**Background**

Warehouses and small factories want pallets moved at night and at weekends, when drivers are hard to find. They need a driverless electric reach truck that a person can also stand on and drive. Our firm makes industrial trucks and sells them through dealers, about 150 of this type a year. It is a middle-priced product. We cut, bend, machine, weld and paint in house. Outside suppliers cast, forge, mould and cut gears, and sell us hydraulic and electrical units.

**Goals**

- Carry 2,000 kg at a load centre of 500 mm.
- Serve rack beams up to 4.2 m, and raise the forks 1.2 m before the truck grows taller.
- Take pallets of 1,000 × 1,200 mm from floor and rack.
- Lift a full load from floor to top within 25 s.
- Travel at 1.3 m/s laden and 1.8 m/s empty.
- Correct 40 mm of sideways error either way, and tip the load back 3°.
- Work 7 h on a charge. It charges itself at the customers' 48 V docks, and one person can exchange the battery without a crane.

**Constraints**

- Through doorways 2.6 m high.
- At most 1.5 m wide over everything, and 3.0 m long with the forks drawn in.
- At most 3.7 t empty, for suspended floors.
- Indoors on flat concrete, 0 to 40 °C.
- Fork mounting to ISO 2328 class 2A, so that customers' forks and attachments fit.
- Headroom for the standing driver to ISO 6055: 1,880 mm.
- Driverless safety to ISO 3691-4. People walk in the same aisles.
- Wearing parts and the drive motor must come out without cutting or unwelding anything.

---

**What the truck has to withstand**

1. The load is 2,000 × 9.81 = 19.6 kN. About 300 kg of forks and carriage brings it to 22.6 kN. Three cases govern: laden with the mast out, laden at full height, and empty while steering on the spot.

**Getting a wide pallet past two legs**

2. Driver and drive unit stand side by side at the rear, with the battery across the truck ahead of them. The mast rolls 550 mm between two legs that are 828 apart. Legs that straddle a 1,200 pallet would need 1,200 + 2 × 186 = 1,572 mm, over the 1.5 m limit. So the forks' faces run 107 past the leg tips and 27 past the scanners beside them, lift the pallet over the legs (289 high with the scanners' cables) and draw it back above them.

3. The battery is the counterweight. Its 620 kg lie 1.115 m behind the load axle and give 6.8 kN m, against 19.6 × 0.745 = 14.6 kN m from the load at full reach. A lighter battery would take load off the drive wheel, or need iron beside it.

**Height from a short mast**

4. The mast has three nested frames. With only one moving frame, a mast stretched to the 2.6 m doorway would let it rise about 1.84 m and the forks 3.7 m, short of 4.2 m. With two, the main cylinders' 1.6 m becomes 3.2 m at the forks. A central cylinder adds 1.55 m of free lift first.

5. Both lifts share one valve, so pressure sets their order. The free-lift bore of 80 has 5,027 mm², the two main bores of 50 together 3,927 mm². Laden, I estimate 90 bar against 131, and at most 11 bar of hose loss at 0 °C. The free lift therefore runs first.

6. The pump gives 12 cm³ × 2,600 rpm = 31 l/min. At 131 bar that is 6.8 kW of oil power, so the motor is rated 8 kW.

7. Uprights are S355 channels, 126 × 54 × 18. With the load centred, a roller of the middle frame bears 19.6 × 0.89 / 0.515 / 2 = 17 kN, about 19 with forks and frames. Reach rollers bear about 26 kN on 29 mm of width, a contact pressure near 740 MPa. That is above first yield under the surface (1.67 × 345 = 576 MPa for S355 over 16 mm thick), and the mast's smaller rollers press about as hard. Both need stronger tracks, and then a wear test.

**Aiming the forks**

8. The forks tilt, not the mast. At 4.2 m, 3° of mast tilt would move the load 220 mm. The fork frame hangs on a 60 mm shaft, and two cylinders push its lower edge at a lever of 240. At 150 bar they give 2 × 29.5 kN × 0.24 = 14 kN m; load and forks ask 12.5.

9. Side shift slides the frame along the same shaft and over two bronze pads. Greased at a friction of 0.12, it needs about 13 kN. The cylinder gives 1,100 mm² × 15 MPa = 16.5 kN.

**One wheel that drives and steers**

10. The traction motor stands still and its shaft runs down the steering axis, so its power cables never twist. A motor that turned with the wheel would drag them through 180°. It gives 390 N m at the 340 mm wheel, or 2.3 kN. Rolling at 2% asks 1.0 kN laden.

11. Steering on the spot asks 18 kN × 0.6 × 0.13 / 4 = 350 N m. The gear motor gives 105 × 80/18 = 467 N m before losses.

12. The truck stands on the drive wheel and two load wheels. A sprung caster takes only 1.2 kN, so the drive wheel keeps its grip; in a turn it comes to a stop and props that corner.

13. The mast rolls in S355 leg channels. The reach cylinder pulls with 1,257 mm² × 8 MPa = 10 kN. Moving the load and 1.3 t of mast and forks at 5% resistance needs 1.6 kN.

**Sharing aisles with people**

14. Four scanners stand at the corners, turned 45°, so each covers a side and an end. They and four stop buttons close the brake, stop the pump and shut the valves. Steering stays live for 1.5 s, so that the truck stops on its course. On top of the legs the front pair would look out above 280, over anyone lying in the aisle. So they hang from shelves outside the leg tips, as low as the rear pair, and are unscrewed before a load wheel comes off.

15. A clear screen keeps the driver's hands from chains and ties, except at a window that the hose loop needs when the mast is home. At home the screen stays 26 from the control box, which spares a finger but not a hand: the home stops must move 100 - 26 = 74 forward, which takes some load off the drive wheel. Measured from the truck's rear face, the screen then stops at 916 + 74 = 990 and the loop reaches about 956, so the window must be closed. The 34 between them hold for the lift hose's tightest bend; whether a slacker loop rubs on the screen is to be tried. The mast is laid out 24 behind that new home, so its frames, forks and lines have to be set forward together, and the home switch and the reach cylinder's stroke worked out to suit. The model below has neither the moved stops and closed window nor stronger or removable roller tracks, and all of these hold up its release.

**Lines to a moving mast**

16. Hoses and cables loop from the front wall to a curved guide on the mast foot. Those that go higher run over acetal pulleys beside the chain sheaves. The 19 mm lift hose bends to 90 inside; the guide gives it 95.

**Making, at 150 a year**

Press dies and casting patterns would not pay, so shapes come from cut plate and stock sections.

- Body: S235 and S355 plate, laser-cut, bent and welded; thin covers in DC01.
- Mast and carriages: mostly S355, as sawn channel and flat bar and laser-cut plate, with thick ties plasma-cut. Shaft seats are bored in line after welding.
- Drive plate: slewing seat and both motor pilots milled in one set-up, which fixes the gear centres.
- Pins: heat-treated 42CrMo4, ground. Steering gears: C45, hobbed.
- Console and hood: ABS, vacuum-formed with 4° of draft. Oil tank: HDPE, rotation-moulded.
- Bought: motors, gearbox, cylinders, valves, rollers, chains, forks, battery, controllers, scanners and lidar.

**Assembly and service**

1. Weld and paint the frame; fit load wheels, caster and drive unit.
2. Lower in the traction motor, then pump, controllers, tank shelf and tank. The shelf is screwed on, so the motor comes out upward.
3. Nest the mast frames, join them to the reach carriage, roll this in from the front and fit the end stops.
4. Roll in the battery and screw on its lock.
5. Fit control box, hood, console, scanners, doors and forks; fill, bleed, calibrate and load-test.

For service, one caster shim comes out for each 3 mm of drive-tyre wear.

**Check against the brief**

- 2,000 kg at 500: drives suffice by calculation, and the forks are rated 2 × 1,250 kg. Strength and fatigue of mast, legs and their welds have still to be worked out; stability to be tested. Reached out, the drive wheel keeps an estimated 3.9 kN, so the truck creeps at 0.3 m/s unless the mast is home.
- 4.2 m beams: met, forks' underside at 4,770.
- Free lift 1.2 m: met. The backrest passes the mast top only when the forks are above 1,407.
- Pallets: met by the lift-over sequence, which is slower than straddling. The forks enter along the 1,000 side, and their blades are 1,000 long, so they end with the pallet. Blades of 1,150 would need 150 of free room behind it, and could push a pallet standing there off the rack.
- Lift time: 1,550/200 + 3,200/250 = 20.6 s by calculation; to be tested.
- Speed: 1.5 m/s laden and 2.0 empty by calculation; to be tested.
- Side correction: range met, 50 either way. Tilt back: range met, 4°. Both forces at full load are to be tested.
- 7 h: to be tested. 80% of 19.2 kWh allows a mean of 2.2 kW.
- Docking: 48 V contacts fitted; to be tested at a dock.
- Battery exchange: 620 kg on rollers at 3% needs about 180 N; to be tested.
- Height: met, 2,362. Width: met, 1,386 over the front scanners. Length: met, 2,481, or 2,555 with the home stops moved.
- Mass: about 3.3 t estimated, 0.4 under the limit but 14% over my own 2.9 t budget; to be weighed.
- 0 to 40 °C: to be tested, above all the lift order when cold.
- ISO 2328: met for forks, bars 407 high with the lower one 76 up. A middle notch in the upper bar, 16 wide and 10 deep, locates attachments, which could slide sideways without it. The camera's shield must come off for them, and their fit is to be tested. Headroom to ISO 6055: met, 1,890; that standard's impact tests of the guard are still to be done.
- ISO 3691-4: missed by the mast's gap and window, and not shown for the scanners. The model has plain obstacle scanners, where detecting people asks for performance level d; rated ones must be chosen, and their brackets and shelves suited to them. The rest to be tested.
- Removal without cutting: missed for the roller tracks, which are part of welded channels. Would the buyer accept tracks that stay in, if their steel yields above 740 × √(1 + 50/429) / 1.67 = 468 MPa, for a load shifted 50 between reach rollers 2 × 429 apart, and a test shows that they last? Met for the rest: wheels, pads and motor are screwed on, and tyres, rollers and bushes come off with a press or puller. The motor's way out under the control box is tight and to be tried; the box unscrews too.
- Cost: not costed.

Weak spots: a load wheel reached out and side-shifted bears about 25 kN of its tyre's 25.5 kN. As that rests on an estimated mass, the wheel loads must be worked out again from weighed parts, and a stronger tyre fitted if they come out higher. The driver's entry is only 348 wide. Does that suit the buyer's drivers? If not, the caster and its well must move.

design.py (build123d, millimetres) builds the pieces and their assembly, and ends with product, the parts list, where each made piece names the folder of its shop programs. Its other words: bodies: what moves as one, the first standing still; joins: how the copies of a body hold; joints: a tree, each at 0 in the pose drawn; stops: copies that meet at the end of a range; loops: pins that close a linkage; couples: gears, screws, belts and cables; rolls: how it runs on the floor; springs: their two ends; cables: drawn only; order: each copy with the way it comes from, and how far; show: about six seconds of the product at work; along: threaded on before the wire is fixed; carries: the load of its use; yearly: how many are made in a year; spec: the ratings, loads, sizes and flows of such a product; drives: what moves each axis; tools: tool points with their payload; unit: two parts of one bought reducer or screw. Part 1 of 7:

FILE: design.py
"""Driverless stand-on reach truck, 2,000 kg at 500: triplex mast, fork tilt and side shift, one steered drive wheel.

x runs from the rear face toward the fork tips, y to the left, z up. Of a pair, copy 1 is on the right.
The plates of a weldment are dimensioned from that weldment's datums, as on its drawing.
"""

import math

from build123d import *


UP, DOWN, FORE, AFT, LEFT, RIGHT = (0, 0, 1), (0, 0, -1), (1, 0, 0), (-1, 0, 0), (0, 1, 0), (0, -1, 0)
SIDES = (-1, 1)
CUT = Mode.SUBTRACT
CLEAR = {3: 3.4, 4: 4.5, 5: 5.5, 6: 6.6, 8: 9, 10: 11, 12: 13.5, 16: 17.5}  # clearance holes
PITCH = {3: 0.5, 4: 0.7, 5: 0.8, 6: 1, 8: 1.25, 10: 1.5, 12: 1.75, 16: 2, 20: 2.5}
EDGE_BREAK = 0.4  # on the cut edges of plates and bars that a hand meets; small pieces are tumbled instead
CIRCLIPS = {16: (15.2, 1.1, 20.5), 25: (23.9, 1.3, 30.5), 30: (28.6, 1.6, 36), 70: (67, 2.65, 80)}  # DIN 471 by shaft: groove, its width, ring's outside


def grid(xs, ys):
    return [(x, y) for x in xs for y in ys]


def about(centre, spots):
    return [(centre[0] + u, centre[1] + v) for u, v in spots]


def square(long, wide):
    return grid((-long / 2, long / 2), (-wide / 2, wide / 2))


def turned_about(centre, spots, angle):
    cos, sin = math.cos(math.radians(angle)), math.sin(math.radians(angle))
    return about(centre, [(u * cos - v * sin, u * sin + v * cos) for u, v in spots])


def ring(d, count, start=0):
    return [(d / 2 * math.cos(a), d / 2 * math.sin(a)) for a in (math.radians(start + 360 * k / count) for k in range(count))]


# ---- Body
HALF, WALL, CORNER = 600, 10, 130  # half the width, side wall, its rear corner radius
INSIDE = HALF - WALL
SILL, WAIST, GUARD, RIM = 70, 1140, 2075, 70  # ground clearance, top of the inner walls, roof, depth of its rim
EAVES = GUARD - RIM
BODY, POST, ROOF = 840, 165, 705  # front faces of body, post and roof
SHOULDER, BROW, SHOULDER_X, SHOULDER_R = 1237, 1147, 500, 2150  # the side wall's top edge falls in an arc
POST_FOOT_R, POST_HEAD_R = 35, 90
REAR_OPENING = 440  # half the gap between the posts
BULKHEAD_X, BULKHEAD_T = 425, 15
BAY_X = BULKHEAD_X + BULKHEAD_T
FRONT_T, SKIRT_T, PARTITION_T, LINER_T = 10, 25, 6, 4
FRONT_X = BODY - FRONT_T
STAND_Z, STAND_T, MAT_T = 100, 10, 10  # operator's floor: 0.16 m2, level with the pedal, and 1,890 under the guard (ISO 6055 asks for 1,880)
STEP_Z, STEP_T, DUCT_FOOT, TUNNEL = 260, 20, -520, (135, 66)  # the deck over the caster, the wall under the wiring duct, the cover over the reach cylinder's eye
DECK_Z, DECK_T = 1070, 6  # deck over the battery
DOOR_Z, FLAP_Z, DOOR_T, DOOR_GAP, DOOR_RETURN = (400, 1058), (283, 397), 3, 3, 45
DOOR_HINGES, FLAP_HINGE, DOOR_BOLT, FLAP_BOLT, BOLT_Y = (609, 865), 355, 780, 375, -572
DOOR_GRIP, FLAP_GRIP, GRIP_Y, GRIP_D, DOOR_STOP, DOOR_STOP_Z = 730, 330, -578, 20, (30, 20, 10), (1030, 350)  # finger holes and closing stops
KNUCKLE_D, KNUCKLE_L, HINGE_PIN, HINGE_LEAF, HINGE_PLAY = 12, 34, 8, 15, 0.3
HINGE_X, HINGE_Y = BAY_X + DOOR_GAP - KNUCKLE_D / 2 - 0.5, -HALF - KNUCKLE_D / 2
SIDE_STOP, STOP_PLATE, STOP_PLATE_SCREWS = (329, 1161), (76, 56, 2), ((-31, 0), (31, 0))
SIDE_SENSOR, RATING_PLATE, RATING_AT = (253, 794), (106, 76, 1), (217, 1182)
LEFT_STOP, SIDE_SENSOR_SCREWS = (SIDE_STOP[0], 1090), ((-25, 0), (25, 0))  # the left wall has a stop button and a side sensor too
POST_PAD, POST_PAD_AT = (44, 60, 30), (182, 1245)
MARKER_AT, MARKER_SCREWS = (557, 2040), ((-28, 0), (28, 0))
DUCT_X, DUCT_DEEP, DUCT_TOP, DUCT_T = 205, 55, 1205, 2  # wiring duct beside the operator
COVER_T, COVER_Y, COVER_SCREWS = 3, (4, 468), grid((26, 455), (330, 710, 1090))  # rear cover
FAN_AT, FAN, FAN_SCREWS = (240, 760), 120, square(105, 105)
CHARGER_AT = (280, 370)  # charging contacts on the left wall
SCAN_WIRE = (150, 170)
HARNESS_Z, HOSE_Y, WIRE_Y, BATTERY_WAY = 1105, 20, -235, (-331, 1032)  # ways through the front wall
LEG_NOTCH = (1300, 60, 20)  # in the inner edge of each leg's cover: middle, length, depth
UNDER_Z, LEG_WAY, DUCT_WAY, SHELF_WAYS, TANK_WAY = 215, (1700, 540), (385, -560), ((298, 24), (280, 566)), (90, 500)  # ways under the floor and through the shelves
LIMIT_AT, PLUG_AT, PLUG_OUTLET = (-392, 400), (-475, 1085), (29, 3)  # the mains leave a recess in the plug's back: height over its screws, depth
MAINS_WAY = (PLUG_AT[0], PLUG_AT[1] + PLUG_OUTLET[0])
BULKHEAD_WAYS, FLOOR_WAY = [(DUCT_WAY[1], HARNESS_Z)] + grid((-LEG_WAY[1], HOSE_Y, LEG_WAY[1]), [UNDER_Z]), (DUCT_WAY[0], DUCT_WAY[1] + 6)
WAYS = {"Bulkhead": (30, 30), "Floor": (30, 30), "Shelf": (58, 26), "Suction": (70, 70), "Leg": (50, 16), "Side": (12, 12), "Switch": (26, 26), "Battery": (110, 56),
        "Mains": (56, 30), "Hose": (190, 40), "Box": (44, 44), "Roof": (24, 24)}  # length and width of the holes that have a grommet
GROMMET_LIP, GROMMET_T, FESTOON = 2, 3, ((-40, 6), (-25, 7), (45, 19), (75, 9), (90, 9))  # each line that crosses to the mast: y, diameter

# ---- Roof
ROOF_T, ROOF_BARS, BAR_T = 6, (340, 680), 10
SLAT_Y, SLAT_H, HANGER_Y, HANGER_W = (-470, -330, -190, -50, 90, 530), 60, (240, 390), 30
PEDESTAL, PEDESTAL_W, PEDESTAL_T = ((335, 0), (335, 52), (225, 165), (130, 165), (97, 110), (97, 0)), 180, 4
LIDAR_X, LIDAR_SCREWS = 177, square(62, 62)
SPOT_AT, WORK_LAMP_Y = (110, -400), -530
POST_WIRE, BOX_WIRE, SPOT_WIRE = (60, 535), (290, 330), (SPOT_AT[0] + 60, SPOT_AT[1])
CEILING_T, HAND_HOLE, LIDAR_SOCKET = 3, 140, (16, 18)  # a hand reaches the lidar's plug through the ceiling and the roof
HATCH, HATCH_T, HATCH_LAP = ((70, 290), (-450, 170)), 2, 25  # the ceiling's hatch, under the lidar and the spot lamp
HATCH_SCREWS = grid((80, 280), range(-420, 141, 140))
ANTENNA_AT, ANTENNA_SCREWS = (LIDAR_X, 250), ring(76, 2)  # the radio is shut in the steel box, so its antenna stands on the roof, left of the pedestal
ANTENNA_FOOT, ANTENNA_DOME, ANTENNA_SPIGOT = (90, 4), (52, 30), 16  # across and high; the spigot's hole passes the lead's plug

# ---- Control box; its door's fittings are placed from the box's lower rear corner
BOX_X, BOX_Y, BOX_Z, BOX_W, BOX_D, BOX_BEVEL, BOX_T, BOX_BACK_T = 130, 190, 1550, 760, 252, 80, 3, 6  # it ends a finger's 25 short of the mast at home
BOX_H = EAVES - BOX_Z
BOX_DOOR_INSET, BOX_LIP = 30, 40
BOX_SCREWS = grid((390, 640), HANGER_Y)
BOX_HINGES = (100, 290)
SCREEN_AT, SCREEN, GLASS, SCREEN_HOLE, SCREEN_SCREWS = (313, 234), (358, 284), (290, 218), (322, 248), square(342, 268)
BOX_STOP, BUTTON_D, STOP_HOLE = (87, 109), 16, 22.3
BUTTONS = grid((535, 587), (120, 173, 226, 279)) + grid((87,), (173, 226, 279))
SPEAKER_AT, SPEAKER_SCREWS = (631, 350), ring(84, 2, 45)
LATCHES, LATCH_SCREWS, LATCH_HOLE = ((702, 139), (702, 297)), ((-7, -34), (-7, 34)), ((-28, 10), (-24, 24))
GUARD_AT, GUARD_W, GUARD_SCREWS = (540, 58), 130, ((-45, 0), (45, 0))
VENT_X, VENT, VENT_SCREWS = 245, (92, 8), square(76, 76)  # the filter grille under the box
BOARD_AT, BOARD, BOARD_SCREWS, STANDOFF = (600, 120), (160, 100, 1.6), square(148, 88), 10

# ---- Console and hood
COVER_DRAFT, CONSOLE_X, CONSOLE_TOP, CONSOLE_WALL, HOOD_WALL = 4, 428, 1265, 3.2, 3.6
COVER_Z, HOOD_REAR, HOOD_TOP = WAIST + 1, 1295, 1415  # the covers' rims stand clear of the walls
CONSOLE_POSTS, POST_D = grid((490, 775), (-525, -70)), 20
HOOD_X, HOOD_POST, HOOD_POSTS, HOOD_SCREW_Z, HOOD_LIFT = (2, BODY - 1), (25, 45, 6), ((110, 330), (150, 450)), 28, 123  # ends of the hood, and the y of the two posts at each
REAR_RAIL, PARTITION_FLANGE = (25, 12), 44
CONSOLE_STOP, KEY_AT, LEVERS_AT, DISPLAY_AT, HAND_WHEEL_AT = (760, -200), (530, -130), (620, -400), (640, -170), (105, 220)
HOOD_FOOT, SCOOP_R, SCOOP_LEAN = 175, 108, 30  # the hood's slope is hollowed round the hand wheel, 25 clear of its rim and 35 of its knob
TRAVEL_AT, TRAVEL_SCREWS = (620, -271), ((-45, 0), (45, 0))
PANEL_SCREWS, COVER_WASHER = ((0, -45), (0, 45)), (6.4, 18, 1.6)

# ---- Legs and load wheels
LEG_TOP, LEG_BOTTOM, LEG_TIP, LEG_T, LEG_NOSE_Z = 280, 82, 1888, 6, 206
RAIL, RAIL_Y = (160, 56, 20), 470  # channel: height, flange, wall; its back
RAIL_Z = LEG_TOP - LEG_T - RAIL[0] / 2
LEG_PLATE_T = 20
LOAD_X, LOAD_D, LOAD_W, HUB_D, HUB_Y = 1750, 260, 98, 200, 494
HUB_CAP_D, HUB_CAP_SCREWS = 150, ring(120, 3, 60)
TAPER = (50, 90, 21.75, 20, 17)  # bearing 30210: bore, outside, width, cone, cup
CONE_NOSE, SPACER_TUBE = TAPER[2] - TAPER[3], (60.3, 5)
HUB_SHOULDERS, AXLE_COLLAR, AXLE_THREAD, AXLE_RELIEF, AXLE_WASHER = (28, 52), 70, 45, (73, 77), (45.2, 65, 4)
AXLE_FLANGE, AXLE_PLAY, AXLE_BEVEL = (80, 2.5), 0.2, 15  # laden and reached out a wheel bears 24 kN: 27 MPa in the axle's weld, of which 23 come and go
END_PLAY, HUB_SHIM = 0.1, (50.1, 62, 0.6)  # the shim is chosen for each wheel, with its cups pressed in, to leave 0.05 to 0.1 of end play
RAIL_STOP, RAIL_STOP_SCREWS = (25, 110, 20), ((0, -30), (0, 30))
LEG_SCANNER, REAR_SCANNER, SHELF_Z, BRACKET_T = (1905, 630), (27, 614), 200, 5  # the middle of each scanner's back
SCANNER_TURN = 45  # each looks out over its corner, so that its 270 degrees run along one side and one end of the truck
SCANNER_FOOT_SCREWS, SCANNER_BACK_SCREWS = ((-28, -16), (-28, 16)), ((-20, 30), (20, 30))

# ---- Drive unit, caster, hydraulics and battery
STEER, DRIVE_D, DRIVE_W = (222, 260), 340, 130
MODULE, RING_TEETH, PINION_TEETH, GEAR_Z, GEAR_W, BACKLASH = 4, 80, 18, 400, 30, 0.15
PINION_ANGLE = 126
PINION_AT = about(STEER, ring(MODULE * (RING_TEETH + PINION_TEETH), 1, PINION_ANGLE))[0]
MOTOR_PILOTS = ((130, STEER), (70, PINION_AT))
SLEW_Z, DRIVE_PLATE_Z, DRIVE_PLATE_T, DRIVE_SHELF_T = GEAR_Z + GEAR_W, 470, 25, 20
MOTOR_Z = DRIVE_PLATE_Z + DRIVE_PLATE_T
SLEW_D, SLEW_SEAT, SEAT_PLAY, PILOT_PLAY = 290, 3, 0.1, 0.04  # the slewing bearing is centred in the plate, and the gearbox in the bearing
GEAR_SCREWS, SLEW_SCREWS, MOTOR_SCREWS, STEER_SCREWS = ring(180, 8, 22.5), ring(262, 8, 13.5), ring(216, 4, 36), ring(116, 4, 81)
DRIVE_PLATE_SCREWS = ((70, 88), (222, 85), (380, 88), (385, 340), (55, 330), (100, 510))
WHEEL_SCREWS, BRAKE_SCREWS, ENCODER_SCREWS = ring(115, 5, 90), ring(145, 3, 90), ring(76, 2)
MOTOR_D, MOTOR_L, BRAKE_L, SHAFT_D, KEY_W, KEY_TOP, KEY_R = 190, 305, 55, 25, 8, 15.8, 0.5
LAYSHAFT_Y, HELICAL_RATIO, BEVEL_RATIO = 105, 3.2, 6.5
# The truck stands on its drive wheel and load wheels. The caster's spring takes only 1.2 kN, so the drive wheel keeps 18 kN empty, 15.5 kN laden,
# and 3.9 kN laden and reached out (3.1 in a dip of 10). In a turn the caster comes to its stop and props that corner. One shim comes out for each 3 of tyre wear.
CASTER, CASTER_D, CASTER_W, CASTER_TRAIL, CASTER_ROOM = (140, -475), 125, 45, 30, 115
CASTER_TRAVEL, CASTER_SPRING, CASTER_RAM, CASTER_TOWER = (-10, 12), (33, 49, 128), 70, 90  # the spring: inside, outside, fitted length of its free 145
CASTER_FLANGE, CASTER_SCREWS, CASTER_SHIMS, CASTER_SHIM_T = (130, 12), square(100, 100), 4, 3
WELL_Y = CASTER[1] + CASTER_ROOM + PARTITION_T
PEDAL_AT, HORN_AT = (300, -160), (377, 40)
PUMP_AT, PUMP_Z, PUMP_BRACKET_X, PUMP_MOUNTS, MOUNT_H, PUMP_MOTOR_L, PUMP_SCREWS = (312, 478), 680, 190, square(160, 160), 30, 320, ring(106, 2)
TANK_Z, TANK, TANK_AT, TANK_WALL, TANK_R = 945, (240, 310, 260), (165, 215), 5, 30
FILLER_AT, FILTER_AT, TANK_HOLE, TANK_PORT, STRAP_W = (-55, -85), (60, 80), 33, 25, 40
TANK_STOP, TANK_SHELF_T, LEDGE, LEDGE_Y, TANK_SHELF_SCREWS = (100, 50, 6), 8, (270, 28), 402, ((50, 14), (260, 14), (45, 416), (120, 416))
STRAP_SCREWS = ((0, -TANK[1] / 2 - 26), (0, TANK[1] / 2 + 26))
SINK, SINK_AT, SINK_SCREWS = (356, 200, 10), (188, 1035), grid((0,), (-80, 0, 80))
BATTERY, BATTERY_Z, BATTERY_X = (376, 1130, 600), 400, (BAY_X + FRONT_X) / 2
BAY_FLOOR_Z, BAY_FLOOR_T = LEG_TOP - LEG_T, 20
BED_Z = BAY_FLOOR_Z + BAY_FLOOR_T
BED_ROLLERS, BED_ROLLER_D, BED_ROLLER_L, BED_SPINDLE, BED_BAR_T = (-500, -250, 0, 250, 500), 50, 315, 20, 10
BED_PLAY = 5  # a roller's end play; the two welded bars and the roller's length stray by 3.2 at worst
BED_SPAN = BED_ROLLER_L + BED_PLAY
BAY_VENTS = grid((BATTERY_X - 90, BATTERY_X + 90), [z + 20 * k for z in (315, 965) for k in range(5)])  # 150 cm2 low and high, for charging in the truck
LOCK_T, LOCK_Y, LOCK_SCREWS = 8, INSIDE - BATTERY[1] - 1, grid((BATTERY_X - 50, BATTERY_X + 50), [-574])
LOCK_W, LOCK_FOOT, LOCK_PAD, LOCK_GAP, LOCK_SLOT = 160, 48, (50, 20), 8, 5  # the lock ends 8 under the deck, and its slots take up 5 each way
LOCK_WASHER = (10.5, 20, 2)
LOCK_TOP, LOCK_TOP_SCREWS = DECK_Z - DECK_T - LOCK_GAP, [(x, DECK_Z - DECK_T - 32) for x, _ in LOCK_SCREWS]
BATTERY_POSTS, BATTERY_FUSE = 90, (40, 90, 26)  # the rows of posts from the battery's middle; the main fuse's holder

# Boxed units on four feet: length, width, height; and where they stand on their plate
FOOT_T, FOOT_INSET = 4, 8
UNITS = {"Valve block": (170, 200, 130), "Steering controller": (150, 120, 55), "Valve controller": (130, 110, 45), "Contactor": (100, 60, 80),
         "Fuse block": (150, 110, 40), "Converter": (160, 100, 50), "Motor controller": (156, 190, 75), "Computer": (230, 170, 75),
         "Safety controller": (150, 100, 110), "Radio switch": (130, 90, 45), "Charging contacts": (200, 110, 28), "Horn": (90, 60, 70),
         "Presence pedal": (150, 120, 12), "Limit switch": (64, 84, 42), "Terminal strip": (110, 200, 45), "Selector valve": (130, 80, 56),
         "Tilt sensor": (70, 50, 24), "Shift sensor": (76, 50, 26), "Steering contactor": (100, 60, 55), "Safety relay": (120, 70, 50)}
ON_DECK = {"Valve block": [(700, 130)], "Steering controller": [(700, 400)], "Valve controller": [(525, 290)], "Contactor": [(630, -200), (630, -125), (735, -165)],  # traction, pump, charging
           "Fuse block": [(735, -350)], "Converter": [(570, -430)], "Terminal strip": [(510, -250)], "Steering contactor": [(725, 510)], "Safety relay": [(560, 510)]}
FUSE_STUDS = [(22 * k, 35) for k in range(-2, 3)] + [(-25, -35), (25, -35), (22, 0), (44, 0), (48, -24)]  # traction, pump, charging, steering, converter; battery plus; the minus bar's four
ON_SINK = ((-97, 0), (97, 0))
IN_BOX = {"Computer": (190, 200), "Safety controller": (410, 200), "Radio switch": (600, 300)}


def feet(unit):
    return square(UNITS[unit][0] - 2 * FOOT_INSET, UNITS[unit][1] - 2 * FOOT_INSET)


# ---- Reach carriage; the mast stands 50 out from home
REACH = (-50, 500)
MAST_FRONT, MAST_Y = 1355, 380  # front face of the uprights, back of the outer ones
UPRIGHT, NEST = (126, 54, 18), 60  # channel: depth, flange, wall; step from frame to frame
MAST_X, TRACK_X = MAST_FRONT - UPRIGHT[0], MAST_FRONT - UPRIGHT[0] / 2
MAST_SHIM = (100, 50, 3)  # chosen to fill the gap between the two weldments
TOWER_Y = MAST_Y + MAST_SHIM[2]
TOWER_T, TOWER_TOP, TOWER_REAR, REACH_ROLLERS = 25, 835, 1000, (590, TRACK_X)
REACH_DECK_X, REACH_DECK_Z, REACH_DECK_T = (700, 1005), 255, 15
REACH_PINS, REACH_Z, REACH_PIN_D, REACH_LUG, REACH_EYE, EYE_PLAY = (340, 1105), 122, 25, (85, 70, 15), 64, 1
MAST_SCREW_X, MAST_SCREW_Z = (1145, 1200), (330, 760)
MAST_SCREWS = grid(MAST_SCREW_X, MAST_SCREW_Z)
WEB_SCREWS, WEB_SHIM = ((TRACK_X, 805), (TRACK_X + 24, 695)), (70, 160)  # these go into the outer upright's web
ENCODER_AT, WIRE_ENCODER, WIRE_SCREWS, REACH_ENCODER_AT = (1290, 512), (120, 55), square(76, 102), (540, -147)  # the lift encoder lies behind the mast's front, so the fork frame passes it at any shift
WIRE_OUTLET, WIRE_TUBE = (50, 35), 120  # the wire's place on the encoder, and how far its tube stands over the case
GUIDE_X, GUIDE_TOP, GUIDE_R, GUIDE_T, GUIDE_W = 1082, 600, 90, 5, 170  # hose guide

# ---- Mast
OUTER_Z, MOVING_Z, TIE_T = (80, 2310), (100, 2315), 35
STIFFENER = (115, 20)
FOOT_TIE_Z, LOW_TIE_Z, MID_TIE_Z, TIE_REAR, TIE_Y = 165, TOWER_TOP, 1780, 972, 410
MIDDLE_TIES, INNER_FOOT_Z, INNER_MID_Z, INNER_TIES = (220, 1240), 260, 1000, (205, 2240)
TIE_RIB, TIE_RIB_X, TIE_GAP, SPANNER_WAY, YOKE_T = (740, 85, 15), 974, 5, (80, 30), 40
ANCHOR_THREAD, ANCHOR_HEAD = (-62, 40), 40  # from the top of its plate; each anchor takes up 25, so each chain 50, which is 2% of a main chain
ANCHOR_SLOT, ANCHOR_SLOT_PITCH = 5.2, 10  # ISO 4347 clevis for BL544: a slot for each pair of the inner link's plates
# A clear screen behind the mast keeps the operator's hands from its chains and ties; at home the hoses' loop bulges into its window
PANE_Y, PANE_Z, PANE_T, PANE_WINDOW, PANE_HOLE = 375, (LOW_TIE_Z, 2280), 6, ((25, 250), (950, 1130)), 8
PANE_BAR, PANE_BAR_Z, PANE_SCREWS = (30, 8), 2255, (-330, -110, 110, 330)
HEAD_T, HEAD_WINDOW = 8, ((1097, 1233), (1896, 2239))
# At the rated load a mast roller bears 19 kN and a reach roller 26 kN on 29 of width: 740 MPa on the tracks
MAST_ROLLERS, ROLLER_BORE, ROLLER_RACE, ROLLER_SEAL, ROLLER_W, ROLLER_EDGE, ROLLER_PLAY = (145, 660), 40, 52, 64, 32, 1.5, 0.4
STUB_COLLAR, STUB_SPIGOT, STUB_BEVEL = (60, 5), 50, 6
PLUG_SHANK, PLUG_L, PLUG_HEAD, PLUG_OUT, PLUG_SCREW = 16, 16, (48, 3), 1.5, (12, 30)  # side guides: a screw behind each sets it 0.5 clear of the next frame's web
PLUG_Z = STUB_COLLAR[1] + ROLLER_W + PLUG_OUT
CARRIAGE_STOP, CARRIAGE_STOP_Z, CARRIAGE_STOP_SCREWS = (80, 25, 20), 2270, ((-22, 0), (22, 0))  # 13 over the carriage's rollers at full free lift
RAM_AT, RAM_D, RAM_L, MAIN_LIFT = (1055, 340), 60, 1750, 1600
CLAMP, CLAMP_SCREWS, SADDLE_T = (100, 50, 10), 39, 25
CLAMP_Z = (LOW_TIE_Z + TIE_T + CLAMP[1] / 2, MID_TIE_Z - CLAMP[1] / 2)
CLAMP_Y = RAM_AT[1] + RAM_D / 2 + 2
SHEAVE_PIN, SHEAVE_BUSH, SHEAVE_W, TRACK_W, CHAIN_D, SHEAVE_GAP = 30, 34, 32, 26, 15, 0.5  # a chain sheave and a hose pulley turn side by side on each pin
SHEAVE_PAIR, CHAIN_IN, HOSE_IN = 2 * SHEAVE_W + SHEAVE_GAP, SHEAVE_W / 2, 1.5 * SHEAVE_W + SHEAVE_GAP
MAIN_SHEAVE, MAIN_PITCH, MAIN_PULLEY, MAIN_SHEAVE_Y, CHEEK_T = (1085, 2215), 160, 150, 132, 15  # a pulley is sized by its track
FREE_X, FREE_D, FREE_L, FREE_PITCH, FREE_PULLEY, CROSSHEAD = 1257, 95, 900, 100, 100, (56, 114, 125)  # ISO 4347 asks for a track of five pitches, 79
FREE_BORE = 80  # larger than both main cylinders together
CHAIN_GUARD, CHAIN_GUARD_SCREWS = (40, 246, 5), ((0, -35), (0, 35))
RAM_PORT, MANIFOLD_PORTS, PORT, SPOT_FACE = 22, 22, (18, 15), (26, 1)
MANIFOLD, MANIFOLD_AT, MANIFOLD_SCREWS = (60, 100, 50), (RAM_AT[0], -60), ((-19, -36), (19, 36))

# ---- Fork carriage; its heights are from the forks' underside
FORK_Z, FREE_LIFT = 1340, (-1320, 230)
FORK_X, FORK_L, FORK_W, FORK_T, FORK_Y, FORK_HEEL, FORK_TAPER, FORK_TIP, SHANK_TOP = 1495, 1000, 120, 40, 270, 25, 520, 12, 520
HEEL_BACK, TIP_SENSOR, FORK_BORE = 50, (8, 40), 6  # the heel is upset; a sensor in the tip, and a bore for its lead
BAR_X, BAR_LOW, BAR_TOP, LIP, LIP_ANGLE = FORK_X - FORK_T, 76, 483, (16, 13), 20  # ISO 2328 class 2A: 407 high, 76 up, lip 16 x 13 with a flank of 20 degrees
LIP_ROOT = LIP[0] + LIP[1] * math.tan(math.radians(LIP_ANGLE))
UPPER_BAR, LOWER_BAR = (30, 75), (35, 140)  # thickness, height; the lower one spans the slide pads, which bear 54 kN
UPPER_BAR_W, LOWER_BAR_W, NOTCH_W, NOTCH_DEEP, NOTCH_Y = 790, 700, 16, 10, (-330, -270, -210, -150, 0, 150, 210, 270, 330)  # the middle notch locates attachments
HOOK_W, HOOK_H, HOOK_GAP, HOOK_PLAY, LATCH_D, LATCH_X, LATCH_LIFT = 80, 36, 85, 0.5, 15, 9, 10
CAMERA, CAMERA_Z, LENS_SLOT = (130, 44, 36), 46, (92, 32)  # it hangs under the lower bar, 40 behind the forks' faces
SHIELD_W, SHIELD_Z, SHIELD_T, SHIELD_SCREWS = 172, (14, 144), 10, grid((-70, 70), [126])  # the plate before the camera; its edges stop the forks
CARRIAGE_Y, CARRIAGE_T, CARRIAGE_ROLLERS, CROSS_X = 180, 20, (160, 630), 1334
CROSS_LOW, CROSS_HIGH, ANCHOR_LUG_Z, TOOLING_HOLES = (70, 300), (530, 650), 250, ((1300, 280), (1300, 430))
TILT_AT, TILT_SHAFT, TILT_BUSH, TILT_EYE, TILT, TILT_SHAFT_L, DOG, SET_SCREW_L = (1405, 355), 60, 65, 47, (-2, 4), 710, (7, 5), 30
TILT_PIN_AT, TILT_PIN, TILT_Y, TILT_SCREWS, DIE_BLOCK, DIE_BUSH, DIE_TRAVEL = (1386, 115), 16, 140, square(56, 56), 25, 18, 3
CROSS_DROP, CLEVIS_SLOT = 50, (62, 38)  # the lower cross reaches below the sides to carry the tilt cylinders, whose clevises pass it in slots
SHAFT_PLAY, SHAFT_CHROME = 0.05, 0.015  # the tilt shaft is f7 with its hard chrome
# Greased, the side shift's pads (4 MPa) and bushes (12 MPa) need 13 kN at a friction of 0.12
PAD, PAD_Z, PAD_SCREWS, PAD_GROOVE, SHOE_T = (90, 70, 8), 125, square(70, 44), (50, 50, 4, 1.5), 10  # the groove is an H: across, high, wide, deep
SHIFT_T, SHIFT_BUSH, SHIFT_BUSH_L, BUSH_FLANGE, BUSH_RELIEF, BUSH_GROOVE = 40, 70, 50, (78, 3), (0.1, 12), (4, 1.5)
SHIFT_BORE = TILT_SHAFT + 0.07  # E6 as in ISO 4379: the shift bush closes to H8 when it is pressed in
NIPPLE_DEEP, GREASE_WAY, GREASE_Z, SHIFT_TOP = 10, 6.8, 145, 455
KEEPER_Y, KEEPER_T, KEEPER_SCREWS, TILT_CROSS_H = 30, 25, (160, 184), 100
BAR_SENSORS = {"Tilt sensor": -50, "Shift sensor": 50}  # their y on the back of the upper bar
BAR_SENSOR_Z = 437
SHIFT, SHIFT_AT, SHIFT_FOOT, SHIFT_Y, SHIFT_SCREWS = 50, (1423, 248), 28, 255, square(180, 74)
BACKREST_TOP, BACKREST_RAIL, BACKREST_X, BACKREST_T, BACKREST_BARS = 955, 575, (FORK_X - 60, FORK_X), 12, (-310, -207, -104, 0, 104, 207, 310)
BACKREST_SCREWS, GREEN_AT, CAMERA_SCREWS = grid([TILT_AT[0]], (295, 445)), (1462, 372), ((-55, 0), (55, 0))
SPARE_SCREW = (GREEN_AT[0], 316)  # closes a second fixing for the load sensor
EAR_T, EAR_Z = 20, (272, 468)
BACKREST_Y = UPPER_BAR_W / 2 + EAR_T
WIRE_AT = (ENCODER_AT[0] + WIRE_OUTLET[0], -TOWER_Y - TOWER_T - WIRE_OUTLET[1])
WIRE_ARM_X, WIRE_ARM_Z, WIRE_ARM_T, WIRE_TAB = CROSS_X + CARRIAGE_T + 7, 935, 6, 36  # with the forks on the floor its tab is 240 over the encoder's tube
RAM_RISE = -FREE_LIFT[0] / 2  # the crosshead moves half as far as the forks
CROSSHEAD_Z = INNER_FOOT_Z + TIE_T + FREE_L + 20 + RAM_RISE
FREE_SHEAVE_Z, FREE_SHEAVE_Y = CROSSHEAD_Z + 62, CROSSHEAD[1] / 2 + 1
MAIN_CHAIN_Y, FREE_CHAIN_Y = MAIN_SHEAVE_Y + CHAIN_IN, FREE_SHEAVE_Y + CHAIN_IN
MAIN_HOSE_Y, FREE_HOSE_Y = MAIN_SHEAVE_Y + HOSE_IN, FREE_SHEAVE_Y + HOSE_IN


# ======== Features that many pieces share

def patch(x, y, r=0, mode=Mode.ADD):
    """A rectangle of a sketch between two limits each way."""
    with Locations((sum(x) / 2, sum(y) / 2)):
        if r:
            RectangleRounded(abs(x[1] - x[0]), abs(y[1] - y[0]), r, mode=mode)
        else:
            Rectangle(abs(x[1] - x[0]), abs(y[1] - y[0]), mode=mode)


def span(size, middle=0):
    return middle - size / 2, middle + size / 2


def holes(d, spots=((0, 0),)):
    with Locations(*spots):
        Circle(d / 2, mode=CUT)


def slots(long, wide, spots, angle=0):
    with Locations(*spots):
        SlotOverall(long, wide, rotation=angle, mode=CUT)


def ways(name, spots):
    long, wide = WAYS[name]
    slots(long, wide, spots) if long > wide else holes(wide, spots)


def outline(*corners, mode=Mode.ADD):
    """A polygon of a sketch; a corner (x, y, r) is rounded."""
    points, runs = [Vector(c[0], c[1]) for c in corners], []
    for k, corner in enumerate(corners):
        here = points[k]
        if len(corner) == 2:
            runs.append([here])
            continue
        back, on = (points[k - 1] - here).normalized(), (points[(k + 1) % len(points)] - here).normalized()
        half, r = math.radians(back.get_angle(on)) / 2, corner[2]
        runs.append([here + back * (r / math.tan(half)), here + (back + on).normalized() * (r / math.sin(half) - r), here + on * (r / math.tan(half))])
    edges = []
    for run, following in zip(runs, runs[1:] + runs[:1]):
        if len(run) == 3:
            edges.append(Edge.make_three_point_arc(*run))
        if (following[0] - run[-1]).length > 1e-6:
            edges.append(Edge.make_line(run[-1], following[0]))
    add(Face(Wire(edges)), mode=mode)


def mirrored(*corners):
    """The corners of an outline that is symmetric about the sketch's x axis, from those of one half."""
    return *corners, *[(c[0], -c[1], *c[2:]) for c in reversed(corners)]


def bent(path, t, r):
    """The section of a sheet, t thick, that lies to the left of a path and is bent to an inside radius r."""
    points = [Vector(p) for p in path]
    ways = [(b - a).normalized() for a, b in zip(points, points[1:])]
    near, far = [], []
    for point, before, after in zip(points, ways[:1] + ways, ways + ways[-1:]):
        other = point + Vector(0, 0, 1).cross(before + after) * (t / (1 + before.dot(after)))
        turn = before.cross(after).Z
        radii = ((), ()) if abs(turn) < 1e-9 else ((r + t,), (r,)) if turn > 0 else ((r,), (r + t,))
        near.append((point.X, point.Y, *radii[0]))
        far.append((other.X, other.Y, *radii[1]))
    outline(*near, *reversed(far))


def block(x, y, z, r=0, mode=Mode.ADD):
    """A box between limits; r rounds the edges along z."""
    box = Solid.make_box(abs(x[1] - x[0]), abs(y[1] - y[0]), abs(z[1] - z[0]), Plane((min(x), min(y), min(z))))
    add(box.fillet(r, box.edges().filter_by(Axis.Z)) if r else box, mode=mode)


def peg(d, ends, spots=((0, 0),), axis="z", mode=Mode.ADD):
    """Cylinders along an axis between two ends; the spots give the other two coordinates."""
    k = "xyz".index(axis)
    way = [float(i == k) for i in range(3)]
    add([Solid.make_cylinder(d / 2, abs(ends[1] - ends[0]), Plane((*s[:k], min(ends), *s[k:]), z_dir=way)) for s in spots], mode=mode)


def bore(d, ends, spots=((0, 0),), axis="z"):
    peg(d, ends, spots, axis, CUT)


def faces_by_edge(plate):
    meeting = {}
    for face in plate.faces():
        for edge in face.edges():
            meeting.setdefault(edge, []).append(face)
    return meeting


def break_edges(plate, size, sides=(UP, DOWN), openings=()):
    """Chamfers the outline of a plate's sides, flat or bent, or of a bar's ends, that look those ways; and the slots and windows of those under openings. Size 0 leaves it as cut."""
    if not size:
        return
    meeting, cut = faces_by_edge(plate), []
    for way in sides:
        skin = [plate.faces().filter_by(lambda face: face.normal_at().dot(Vector(way)) > 0.99).sort_by(SortBy.AREA)[-1]]
        for face in skin:
            for edge in (face if way in openings else face.outer_wire()).edges().filter_by(lambda edge: not edge.is_closed):
                for other in meeting[edge]:
                    if other.normal_at(edge @ 0.5).dot(face.normal_at(edge @ 0.5)) < 0.99:
                        cut.append(edge)
                    elif other not in skin:
                        skin.append(other)
    chamfer(cut, size)


def turned(*profile):
    """A piece that is turned about z, from its half section (radius, z)."""
    with BuildPart() as piece:
        with BuildSketch(Plane.XZ):
            outline(*profile)
        revolve(axis=Axis.Z)
    return piece.part


def sleeve(inside, outside, long):
    return turned((inside / 2, 0), (outside / 2, 0), (outside / 2, long), (inside / 2, long))


def flat_bar(long, wide, t):
    """A length of flat bar along x, its middle at the origin and its underside on z = 0."""
    with BuildPart() as bar:
        block(span(long), span(wide), (0, t))
    return bar.part


def channel(size):
    """The section of a rolled channel: its back on the sketch's x axis, its flanges toward +y."""
    deep, flange, wall = size
    patch(span(deep), (0, flange))
    patch(span(deep - 2 * wall), (wall, flange), mode=CUT)


def teeth(count):
    """Involute teeth of 20 degrees with the root that a hob leaves, the first one on +x."""
    pitch, pressure, corner = MODULE * count / 2, math.radians(20), 0.2 * MODULE
    half, deep = (math.pi * MODULE / 2 - BACKLASH) / 2, 1.25 * MODULE - corner

    def on_flank(r):
        angle = math.acos(pitch * math.cos(pressure) / r)
        return r, half / pitch + math.tan(pressure) - pressure - math.tan(angle) + angle

    def in_root(slope):
        aside, out = deep / math.tan(slope) + corner * math.cos(slope), pitch - deep - corner * math.sin(slope)
        return math.hypot(aside, out), (deep / math.tan(slope) + half + deep * math.tan(pressure) + corner / math.cos(pressure)) / pitch - math.atan2(aside, out)

    profile = [in_root(math.radians(slope)) for slope in (90, 50, 27)] + [on_flank(pitch), on_flank(pitch + MODULE)]
    points = [[Vector(r * math.cos(a), r * math.sin(a)) for r, h in profile[::-s] for a in [2 * math.pi * k / count + s * h]] for k in range(count) for s in SIDES]
    edges = []
    for side, following in zip(points, points[1:] + points[:1]):
        edges += [Edge.make_three_point_arc(*side[:3]), Edge.make_three_point_arc(*side[2:]), Edge.make_line(side[-1], following[0])]
    add(Face(Wire(edges)))


def pin_profile(d, grip, over=4):
    """A pin with a DIN 471 groove at each end of its grip, which is centred on z = 0."""
    groove, clip, _ = CIRCLIPS[d]
    r, end = d / 2 - 0.025, grip / 2 + clip + over
    half = [(r, grip / 2), (groove / 2, grip / 2), (groove / 2, grip / 2 + clip), (r, grip / 2 + clip), (r, end - 1), (r - 1, end), (0, end)]
    return *[(x, -z) for x, z in reversed(half)], *half


# ======== Frame: one weldment with the legs and the guard

def side_wall(battery_opening, edge):
    """Body side, rounded rear corner, post and roof rim in one plate; y = 0 is its outer face."""
    with BuildPart() as wall:
        with BuildSketch(Plane.XY.offset(SILL)):
            bent([(0, HALF - REAR_OPENING), (0, 0), (BODY, 0)], WALL, CORNER - WALL)
        extrude(amount=GUARD - SILL)
        with BuildSketch(Plane.XZ):
            outline((-1, SILL), (BODY, SILL), (BODY, BROW), (SHOULDER_X, SHOULDER, SHOULDER_R), (POST, SHOULDER, POST_FOOT_R), (POST, EAVES, POST_HEAD_R),
                    (ROOF - 15, EAVES), (ROOF, GUARD), (-1, GUARD))
            holes(10, [MARKER_AT])
            ways("Side", [SCAN_WIRE])
            holes(5, about(MARKER_AT, MARKER_SCREWS))
            patch(span(42, SIDE_SENSOR[0]), span(22, SIDE_SENSOR[1]), 3, CUT)
            holes(3, about(SIDE_SENSOR, SIDE_SENSOR_SCREWS))
            stop = SIDE_STOP if battery_opening else LEFT_STOP
            holes(50, [stop])
            holes(4, about(stop, STOP_PLATE_SCREWS))
            if battery_opening:
                patch((BAY_X, BODY), (LEG_TOP, DOOR_Z[1] + DOOR_GAP), mode=CUT)
            else:
                holes(6, about(CHARGER_AT, feet("Charging contacts")))
                slots(70, 26, [CHARGER_AT])
                slots(160, 10, BAY_VENTS)
        extrude(amount=-HALF, mode=Mode.INTERSECT)
        if not battery_opening:
            bore(6, (0, WALL), [(HALF - y, z) for y, z in COVER_SCREWS if y > REAR_OPENING], "x")
        break_edges(wall, edge, (LEFT, RIGHT), openings=[RIGHT])
    return wall.part


def make_right_wall(edge=EDGE_BREAK):
    return side_wall(True, edge)


def make_left_wall(edge=EDGE_BREAK):
    return mirror(side_wall(False, edge), Plane.XZ)


def make_bulkhead(edge=EDGE_BREAK):
    with BuildPart() as plate:
        with BuildSketch():
            patch(span(2 * INSIDE), (SILL, WAIST))
            patch(span(REACH_EYE + 2), (SILL + 15, 175), mode=CUT)  # the reach cylinder passes here
            ways("Bulkhead", BULKHEAD_WAYS)
            holes(8, about(SINK_AT, SINK_SCREWS))
        extrude(amount=BULKHEAD_T)
        break_edges(plate, edge)
    return plate.part


def make_front_wall(edge=EDGE_BREAK):
    with BuildPart() as plate:
        with BuildSketch():
            patch(span(2 * INSIDE), (BED_Z, WAIST))
            patch((-HALF, -INSIDE), (BED_Z, DOOR_Z[1]))
            slots(2 * (HALF + GRIP_Y) + 2 * GRIP_D, GRIP_D + 10, [(-HALF, DOOR_GRIP), (-HALF, FLAP_GRIP)])  # a finger reaches the doors' holes here
            ways("Hose", [(HOSE_Y, HARNESS_Z)])
            ways("Battery", [BATTERY_WAY])  # the battery's plug passes here
            ways("Switch", [(WIRE_Y, HARNESS_Z)])
            ways("Mains", [MAINS_WAY])
            holes(12, [(BOLT_Y, DOOR_BOLT), (BOLT_Y, FLAP_BOLT)])
            holes(6, about(LIMIT_AT, feet("Limit switch")) + about(PLUG_AT, ((-15, 0), (15, 0))))
        extrude(amount=FRONT_T)
        break_edges(plate, edge)
    return plate.part


def make_door_stop():
    return flat_bar(*DOOR_STOP)


def make_rear_skirt(edge=EDGE_BREAK):
    with BuildPart() as plate:
        with BuildSketch():
            patch(span(2 * REAR_OPENING), (SILL, STEP_Z))
            patch((WELL_Y, -PARTITION_T), (STAND_Z, WAIST), 10, CUT)  # the operator steps in here
        extrude(amount=SKIRT_T)
        break_edges(plate, edge)
    return plate.part


def make_rear_rail():
    return flat_bar(REAR_OPENING - PARTITION_FLANGE, *REAR_RAIL)


TUNNEL_X = BULKHEAD_X - TUNNEL[0]


def make_partition():
    with BuildPart() as wall:
        with BuildSketch(Plane.XY.offset(STEP_Z)):
            bent([(0, PARTITION_FLANGE), (0, -PARTITION_T), (BULKHEAD_X, -PARTITION_T)], PARTITION_T, 8)
        extrude(amount=WAIST - STEP_Z)
        block((SKIRT_T, TUNNEL_X + DUCT_T), (-PARTITION_T, 0), (STAND_Z, STEP_Z))
        bore(6, (0, PARTITION_T), [s for s in COVER_SCREWS if s[0] < REAR_OPENING], "x")
    return wall.part


def well_edge(out, *r):
    """Three corners from the rear skirt round the caster to the foot of the wiring duct, so far outside the room that the caster swivels in."""
    (x, y), room = CASTER, CASTER_ROOM + out
    half = room * math.tan(math.radians(22.5))
    return (x + half, y + room, *r), (x + room, y + half, *r), (x + room, DUCT_FOOT + out, *r)


def make_stand_floor(edge=EDGE_BREAK):
    with BuildPart() as plate:
        with BuildSketch():
            outline((SKIRT_T, 0), (SKIRT_T, WELL_Y - PARTITION_T), *well_edge(0, 10), (BULKHEAD_X, DUCT_FOOT), (BULKHEAD_X, -TUNNEL[1]), (TUNNEL_X + 6, -TUNNEL[1], 8), (TUNNEL_X + 6, 0))
            holes(6, about(PEDAL_AT, feet("Presence pedal")))
            holes(30, [PEDAL_AT])
        extrude(amount=STAND_T)
        break_edges(plate, edge)
    return plate.part


def make_well_side():
    with BuildPart() as wall:
        with BuildSketch():
            bent([(SKIRT_T, WELL_Y - PARTITION_T), *well_edge(0), (BULKHEAD_X, DUCT_FOOT)], PARTITION_T, 8)
        extrude(amount=STEP_Z - STEP_T - STAND_Z)
    return wall.part


def make_caster_deck():
    with BuildPart() as plate:
        with BuildSketch():
            outline((SKIRT_T, WELL_Y), (SKIRT_T, -REAR_OPENING), (WALL, -REAR_OPENING), (WALL, -INSIDE, CORNER - WALL), (BULKHEAD_X, -INSIDE), (BULKHEAD_X, DUCT_FOOT + PARTITION_T),
                    *reversed(well_edge(PARTITION_T, 10)))
            holes(CASTER_TOWER + 2, [CASTER])
            holes(CLEAR[12], about(CASTER, CASTER_SCREWS))
            ways("Floor", [FLOOR_WAY])
        extrude(amount=STEP_T)
    return plate.part


def make_caster_shim():
    with BuildPart() as shim:
        with BuildSketch():
            RectangleRounded(CASTER_FLANGE[0], CASTER_FLANGE[0], 12)
            holes(CASTER_TOWER + 2)
            holes(CLEAR[12], CASTER_SCREWS)
        extrude(amount=CASTER_SHIM_T)
    return shim.part


def make_drive_shelf():
    with BuildPart() as plate:
        with BuildSketch():
            outline((WALL, 12), (WALL + 12, 0), (BULKHEAD_X, 0), (BULKHEAD_X, INSIDE), (WALL, INSIDE, CORNER - WALL))
            holes(296, [STEER])
            holes(144, [PINION_AT])
            holes(CLEAR[12], DRIVE_PLATE_SCREWS)
            holes(6, about(HORN_AT, feet("Horn")))
            ways("Shelf", SHELF_WAYS)
        extrude(amount=DRIVE_SHELF_T)
    return plate.part


def make_tank_shelf():  # screwed on, so that the traction motor lifts out
    with BuildPart() as plate:
        with BuildSketch():
            outline((16, 2, 6), (294, 2, 6), (294, 362, 10), (195, 362, 10), (195, LEDGE_Y + LEDGE[1], 6), (16, LEDGE_Y + LEDGE[1], 6))
            holes(6, about(TANK_AT, STRAP_SCREWS))
            holes(CLEAR[8], TANK_SHELF_SCREWS)
        extrude(amount=TANK_SHELF_T)
    return plate.part


LEDGE_Z, LEDGE_AT = TANK_Z - 2 * TANK_SHELF_T, (155, LEDGE[1] / 2)


def make_shelf_ledge():
    with BuildPart() as bar:
        block(span(LEDGE[0]), span(LEDGE[1]), (0, TANK_SHELF_T))
        bore(8, (0, TANK_SHELF_T), [(x - LEDGE_AT[0], 0) for x, y in TANK_SHELF_SCREWS if y < LEDGE_Y])
    return bar.part


def make_shelf_corner():
    with BuildPart() as plate:
        with BuildSketch():
            outline((WALL, LEDGE_Y), (195, LEDGE_Y, 10), (195, INSIDE), (WALL, INSIDE, CORNER - WALL))
            holes(8, [s for s in TANK_SHELF_SCREWS if s[1] > LEDGE_Y])
            ways("Suction", [TANK_WAY])
        extrude(amount=TANK_SHELF_T)
    return plate.part


def make_tank_stop():
    return flat_bar(*TANK_STOP)


def make_pump_bracket():
    foot = MOTOR_Z + DRIVE_SHELF_T - PUMP_Z
    with BuildPart() as bracket:
        with BuildSketch(Plane.XZ):
            bent([(BULKHEAD_X - PUMP_AT[0], 0), (PUMP_BRACKET_X - PUMP_AT[0], 0), (PUMP_BRACKET_X - PUMP_AT[0], foot)], 8, 10)
        extrude(amount=102, both=True)
        with BuildSketch(Plane.YZ):  # the leg tapers, and has a window
            for s in SIDES:
                outline((102 * s, -45), (45 * s, foot), (102 * s, foot))
            outline((-55, -55, 8), (55, -55, 8), (0, -165, 14))
        extrude(amount=-HALF, mode=CUT)
        bore(140, (-8, 0))
        bore(8, (-8, 0), PUMP_MOUNTS)
    return bracket.part


def make_bay_floor():
    with BuildPart() as plate:
        with BuildSketch():
            patch((BAY_X, BODY), span(2 * INSIDE))
            holes(10, LOCK_SCREWS)
            holes(6, about(REACH_ENCODER_AT, [(y, x) for x, y in WIRE_SCREWS]))
        extrude(amount=BAY_FLOOR_T)
    return plate.part


def make_roller_bar():
    axis = BATTERY_Z - BED_ROLLER_D / 2 - BED_Z
    with BuildPart() as bar:
        with BuildSketch():
            patch(span(2 * BED_ROLLERS[-1] + 70), (0, axis + 15))
            slots(2 * 15 + BED_SPINDLE + 0.2, BED_SPINDLE + 0.2, [(y, axis + 15) for y in BED_ROLLERS], 90)
        extrude(amount=BED_BAR_T)
    return bar.part


def make_deck():
    with BuildPart() as plate:
        with BuildSketch():
            patch((BAY_X, FRONT_X), span(2 * INSIDE))
            for unit, spots in ON_DECK.items():
                for at in spots:
                    holes(6, about(at, feet(unit)))
        extrude(amount=DECK_T)
    return plate.part


def make_console_post():
    long = CONSOLE_TOP - CONSOLE_WALL - DECK_Z
    with BuildPart() as post:
        peg(POST_D, (0, long))
        bore(6, (long - 18, long))
    return post.part


def make_hood_post():  # short, so that the hood lifts off under the control box
    """Its screw's axis is z."""
    wide, high, t = HOOD_POST
    with BuildPart() as post:
        block(span(wide), (-HOOD_SCREW_Z, high - HOOD_SCREW_Z), (0, t))
        bore(6, (0, t))
    return post.part

def hood_screw_places():
    """On the outside of the hood's rear and front walls, square to them."""
    lean, places = math.radians(COVER_DRAFT), []
    for s, x, ys in zip(SIDES, HOOD_X, HOOD_POSTS):
        z = WAIST + HOOD_SCREW_Z * math.cos(lean) + (HOOD_POST[2] + HOOD_WALL * math.cos(lean)) * math.sin(lean)
        places += [Location(Plane((x - s * (z - COVER_Z) * math.tan(lean), y, z), x_dir=(0, s, 0), z_dir=(s * math.cos(lean), 0, math.sin(lean)))) for y in ys]
    return places


def duct(long, deep, high):
    """An angle of sheet that closes off a corner."""
    with BuildPart() as angle:
        with BuildSketch():
            bent([(long, deep), (0, deep), (0, 0)], DUCT_T, 2)
        extrude(amount=high)
    return angle.part


def duct_lid(long, deep):
    with BuildPart() as cap:
        with BuildSketch():
            outline((0, 0), (long, 0), (long, deep), (0, deep, 4))
        extrude(amount=DUCT_T)
    return cap.part


def make_wiring_duct():
    return duct(BULKHEAD_X - DUCT_X, DUCT_DEEP, DUCT_TOP - STEP_Z)


def make_duct_cap():
    return duct_lid(BULKHEAD_X - DUCT_X, DUCT_DEEP)


def make_tunnel():
    return duct(*TUNNEL, STEP_Z - STAND_Z)


def make_tunnel_cap():
    return duct_lid(*TUNNEL)


LINER_RUN = (POST - WALL - 6, INSIDE - REAR_OPENING - 6)


def make_post_liner():
    return flat_bar(round(math.hypot(*LINER_RUN)), EAVES - WAIST, LINER_T)


def roof_outline():
    outline(*mirrored((ROOF_BARS[0], INSIDE), (WALL, INSIDE, CORNER - WALL)))


def make_roof_plate(edge=EDGE_BREAK):
    with BuildPart() as plate:
        with BuildSketch():
            roof_outline()
            patch(span(HAND_HOLE, LIDAR_X), span(HAND_HOLE), 30, CUT)
            ways("Roof", [SPOT_WIRE])
            holes(6, [SPOT_AT])
            holes(ANTENNA_SPIGOT + 0.5, [ANTENNA_AT])
            holes(4, about(ANTENNA_AT, ANTENNA_SCREWS))
        extrude(amount=ROOF_T)
        break_edges(plate, edge, [UP])
    return plate.part


def make_ceiling():
    with BuildPart() as plate:
        with BuildSketch():
            roof_outline()
            ways("Box", [POST_WIRE, BOX_WIRE])
            patch(*[(low + HATCH_LAP, high - HATCH_LAP) for low, high in HATCH], 20, CUT)
            holes(4, HATCH_SCREWS)
        extrude(amount=CEILING_T)
    return plate.part


def make_ceiling_hatch(edge=EDGE_BREAK):
    with BuildPart() as hatch:
        with BuildSketch():
            patch(*HATCH, 10)
            holes(CLEAR[4], HATCH_SCREWS)
        extrude(amount=HATCH_T)
        break_edges(hatch, edge)
    return hatch.part


def make_rear_beam():
    return flat_bar(2 * REAR_OPENING, RIM, WALL)


def make_roof_bar():
    with BuildPart() as bar:
        block(span(2 * INSIDE), span(RIM), (0, BAR_T))
        bore(20, (0, BAR_T), [(s * (INSIDE - 25), 0) for s in SIDES])
        bore(8, (0, BAR_T), [(WORK_LAMP_Y, -10)])
    return bar.part


SLAT_L = ROOF_BARS[1] - ROOF_BARS[0] - BAR_T


def make_roof_slat():
    return flat_bar(SLAT_L, BAR_T, SLAT_H)


def make_box_hanger():
    middle = ROOF_BARS[1] - SLAT_L / 2
    with BuildPart() as bar:
        block(span(SLAT_L), span(HANGER_W), (0, 20))
        bore(8, (0, 20), [(x - middle, 0) for x, y in BOX_SCREWS if y == HANGER_Y[0]])
    return bar.part


def make_pedestal():
    top = PEDESTAL[2][1]
    with BuildPart() as hood:
        with BuildSketch(Plane.XZ):
            bent(PEDESTAL, PEDESTAL_T, 4)
        extrude(amount=PEDESTAL_W / 2, both=True)
        bore(20, (top - PEDESTAL_T, top), [(LIDAR_X, 0)])
        bore(4, (top - PEDESTAL_T, top), about((LIDAR_X, 0), LIDAR_SCREWS))
    return hood.part


def make_pedestal_side():
    with BuildPart() as plate:
        with BuildSketch():
            outline(PEDESTAL[0], *[(*p, 8) for p in PEDESTAL[1:-1]], PEDESTAL[-1])
        extrude(amount=PEDESTAL_T)
    return plate.part


def make_scanner_shelf():
    """Welded into the rounded corner; sketched for the left side."""
    angle = 180 - SCANNER_TURN
    with BuildPart() as plate:
        with BuildSketch():
            outline(*[(*p, 4) for p in turned_about(REAR_SCANNER, ((10, -34), (10, 34), (-70, 34), (-70, -34)), angle)])
            holes(2 * CORNER, [(CORNER, HALF - CORNER)])
            holes(6, turned_about(REAR_SCANNER, SCANNER_FOOT_SCREWS, angle))
        extrude(amount=6)
    return plate.part


def make_tip_shelf():
    """Welded under the corner of a leg's tip, clear of the load wheel's way out; sketched for the left side."""
    with BuildPart() as plate:
        with BuildSketch():
            outline(*[(*p, 4) for p in turned_about(LEG_SCANNER, ((10, -34), (10, 34), (-70, 34), (-70, -34)), SCANNER_TURN)])
            patch((LOAD_X, LOAD_X + 115), span(200, LEG_SCANNER[1]), mode=CUT)
            holes(6, turned_about(LEG_SCANNER, SCANNER_FOOT_SCREWS, SCANNER_TURN))
        extrude(amount=6)
    return plate.part


RAIL_L = LEG_TIP - 8 - BAY_X
RAIL_STOPS = (REACH_ROLLERS[0] + REACH[0] - (RAIL[0] - 2 * RAIL[2] - ROLLER_PLAY + RAIL_STOP[0]) / 2, REACH_ROLLERS[1] + REACH[1] + (RAIL[0] - 2 * RAIL[2] - ROLLER_PLAY + RAIL_STOP[0]) / 2)


def make_leg_rail(edge=EDGE_BREAK):
    with BuildPart() as rail:
        with BuildSketch():
            channel(RAIL)
        extrude(amount=RAIL_L)
        bore(10, (0, RAIL[2]), [(v, x - BAY_X) for x in RAIL_STOPS for _, v in RAIL_STOP_SCREWS], "y")
        break_edges(rail, edge, [UP])
    return rail.part


def make_leg_plate(edge=EDGE_BREAK):
    tip = BAY_X + RAIL_L
    with BuildPart() as plate:
        with BuildSketch():
            belly = [(LOAD_X + x, z, 40) for x, z in ((-80, LEG_BOTTOM), (-45, SILL), (45, SILL))]  # under the axle
            outline((BAY_X, LEG_BOTTOM), *belly, (tip, LEG_BOTTOM + 32), (tip, BAY_FLOOR_Z), (BAY_X, BAY_FLOOR_Z))
            holes(AXLE_COLLAR + AXLE_PLAY, [(LOAD_X, LOAD_D / 2)])
        extrude(amount=LEG_PLATE_T)
        break_edges(plate, edge)
    return plate.part
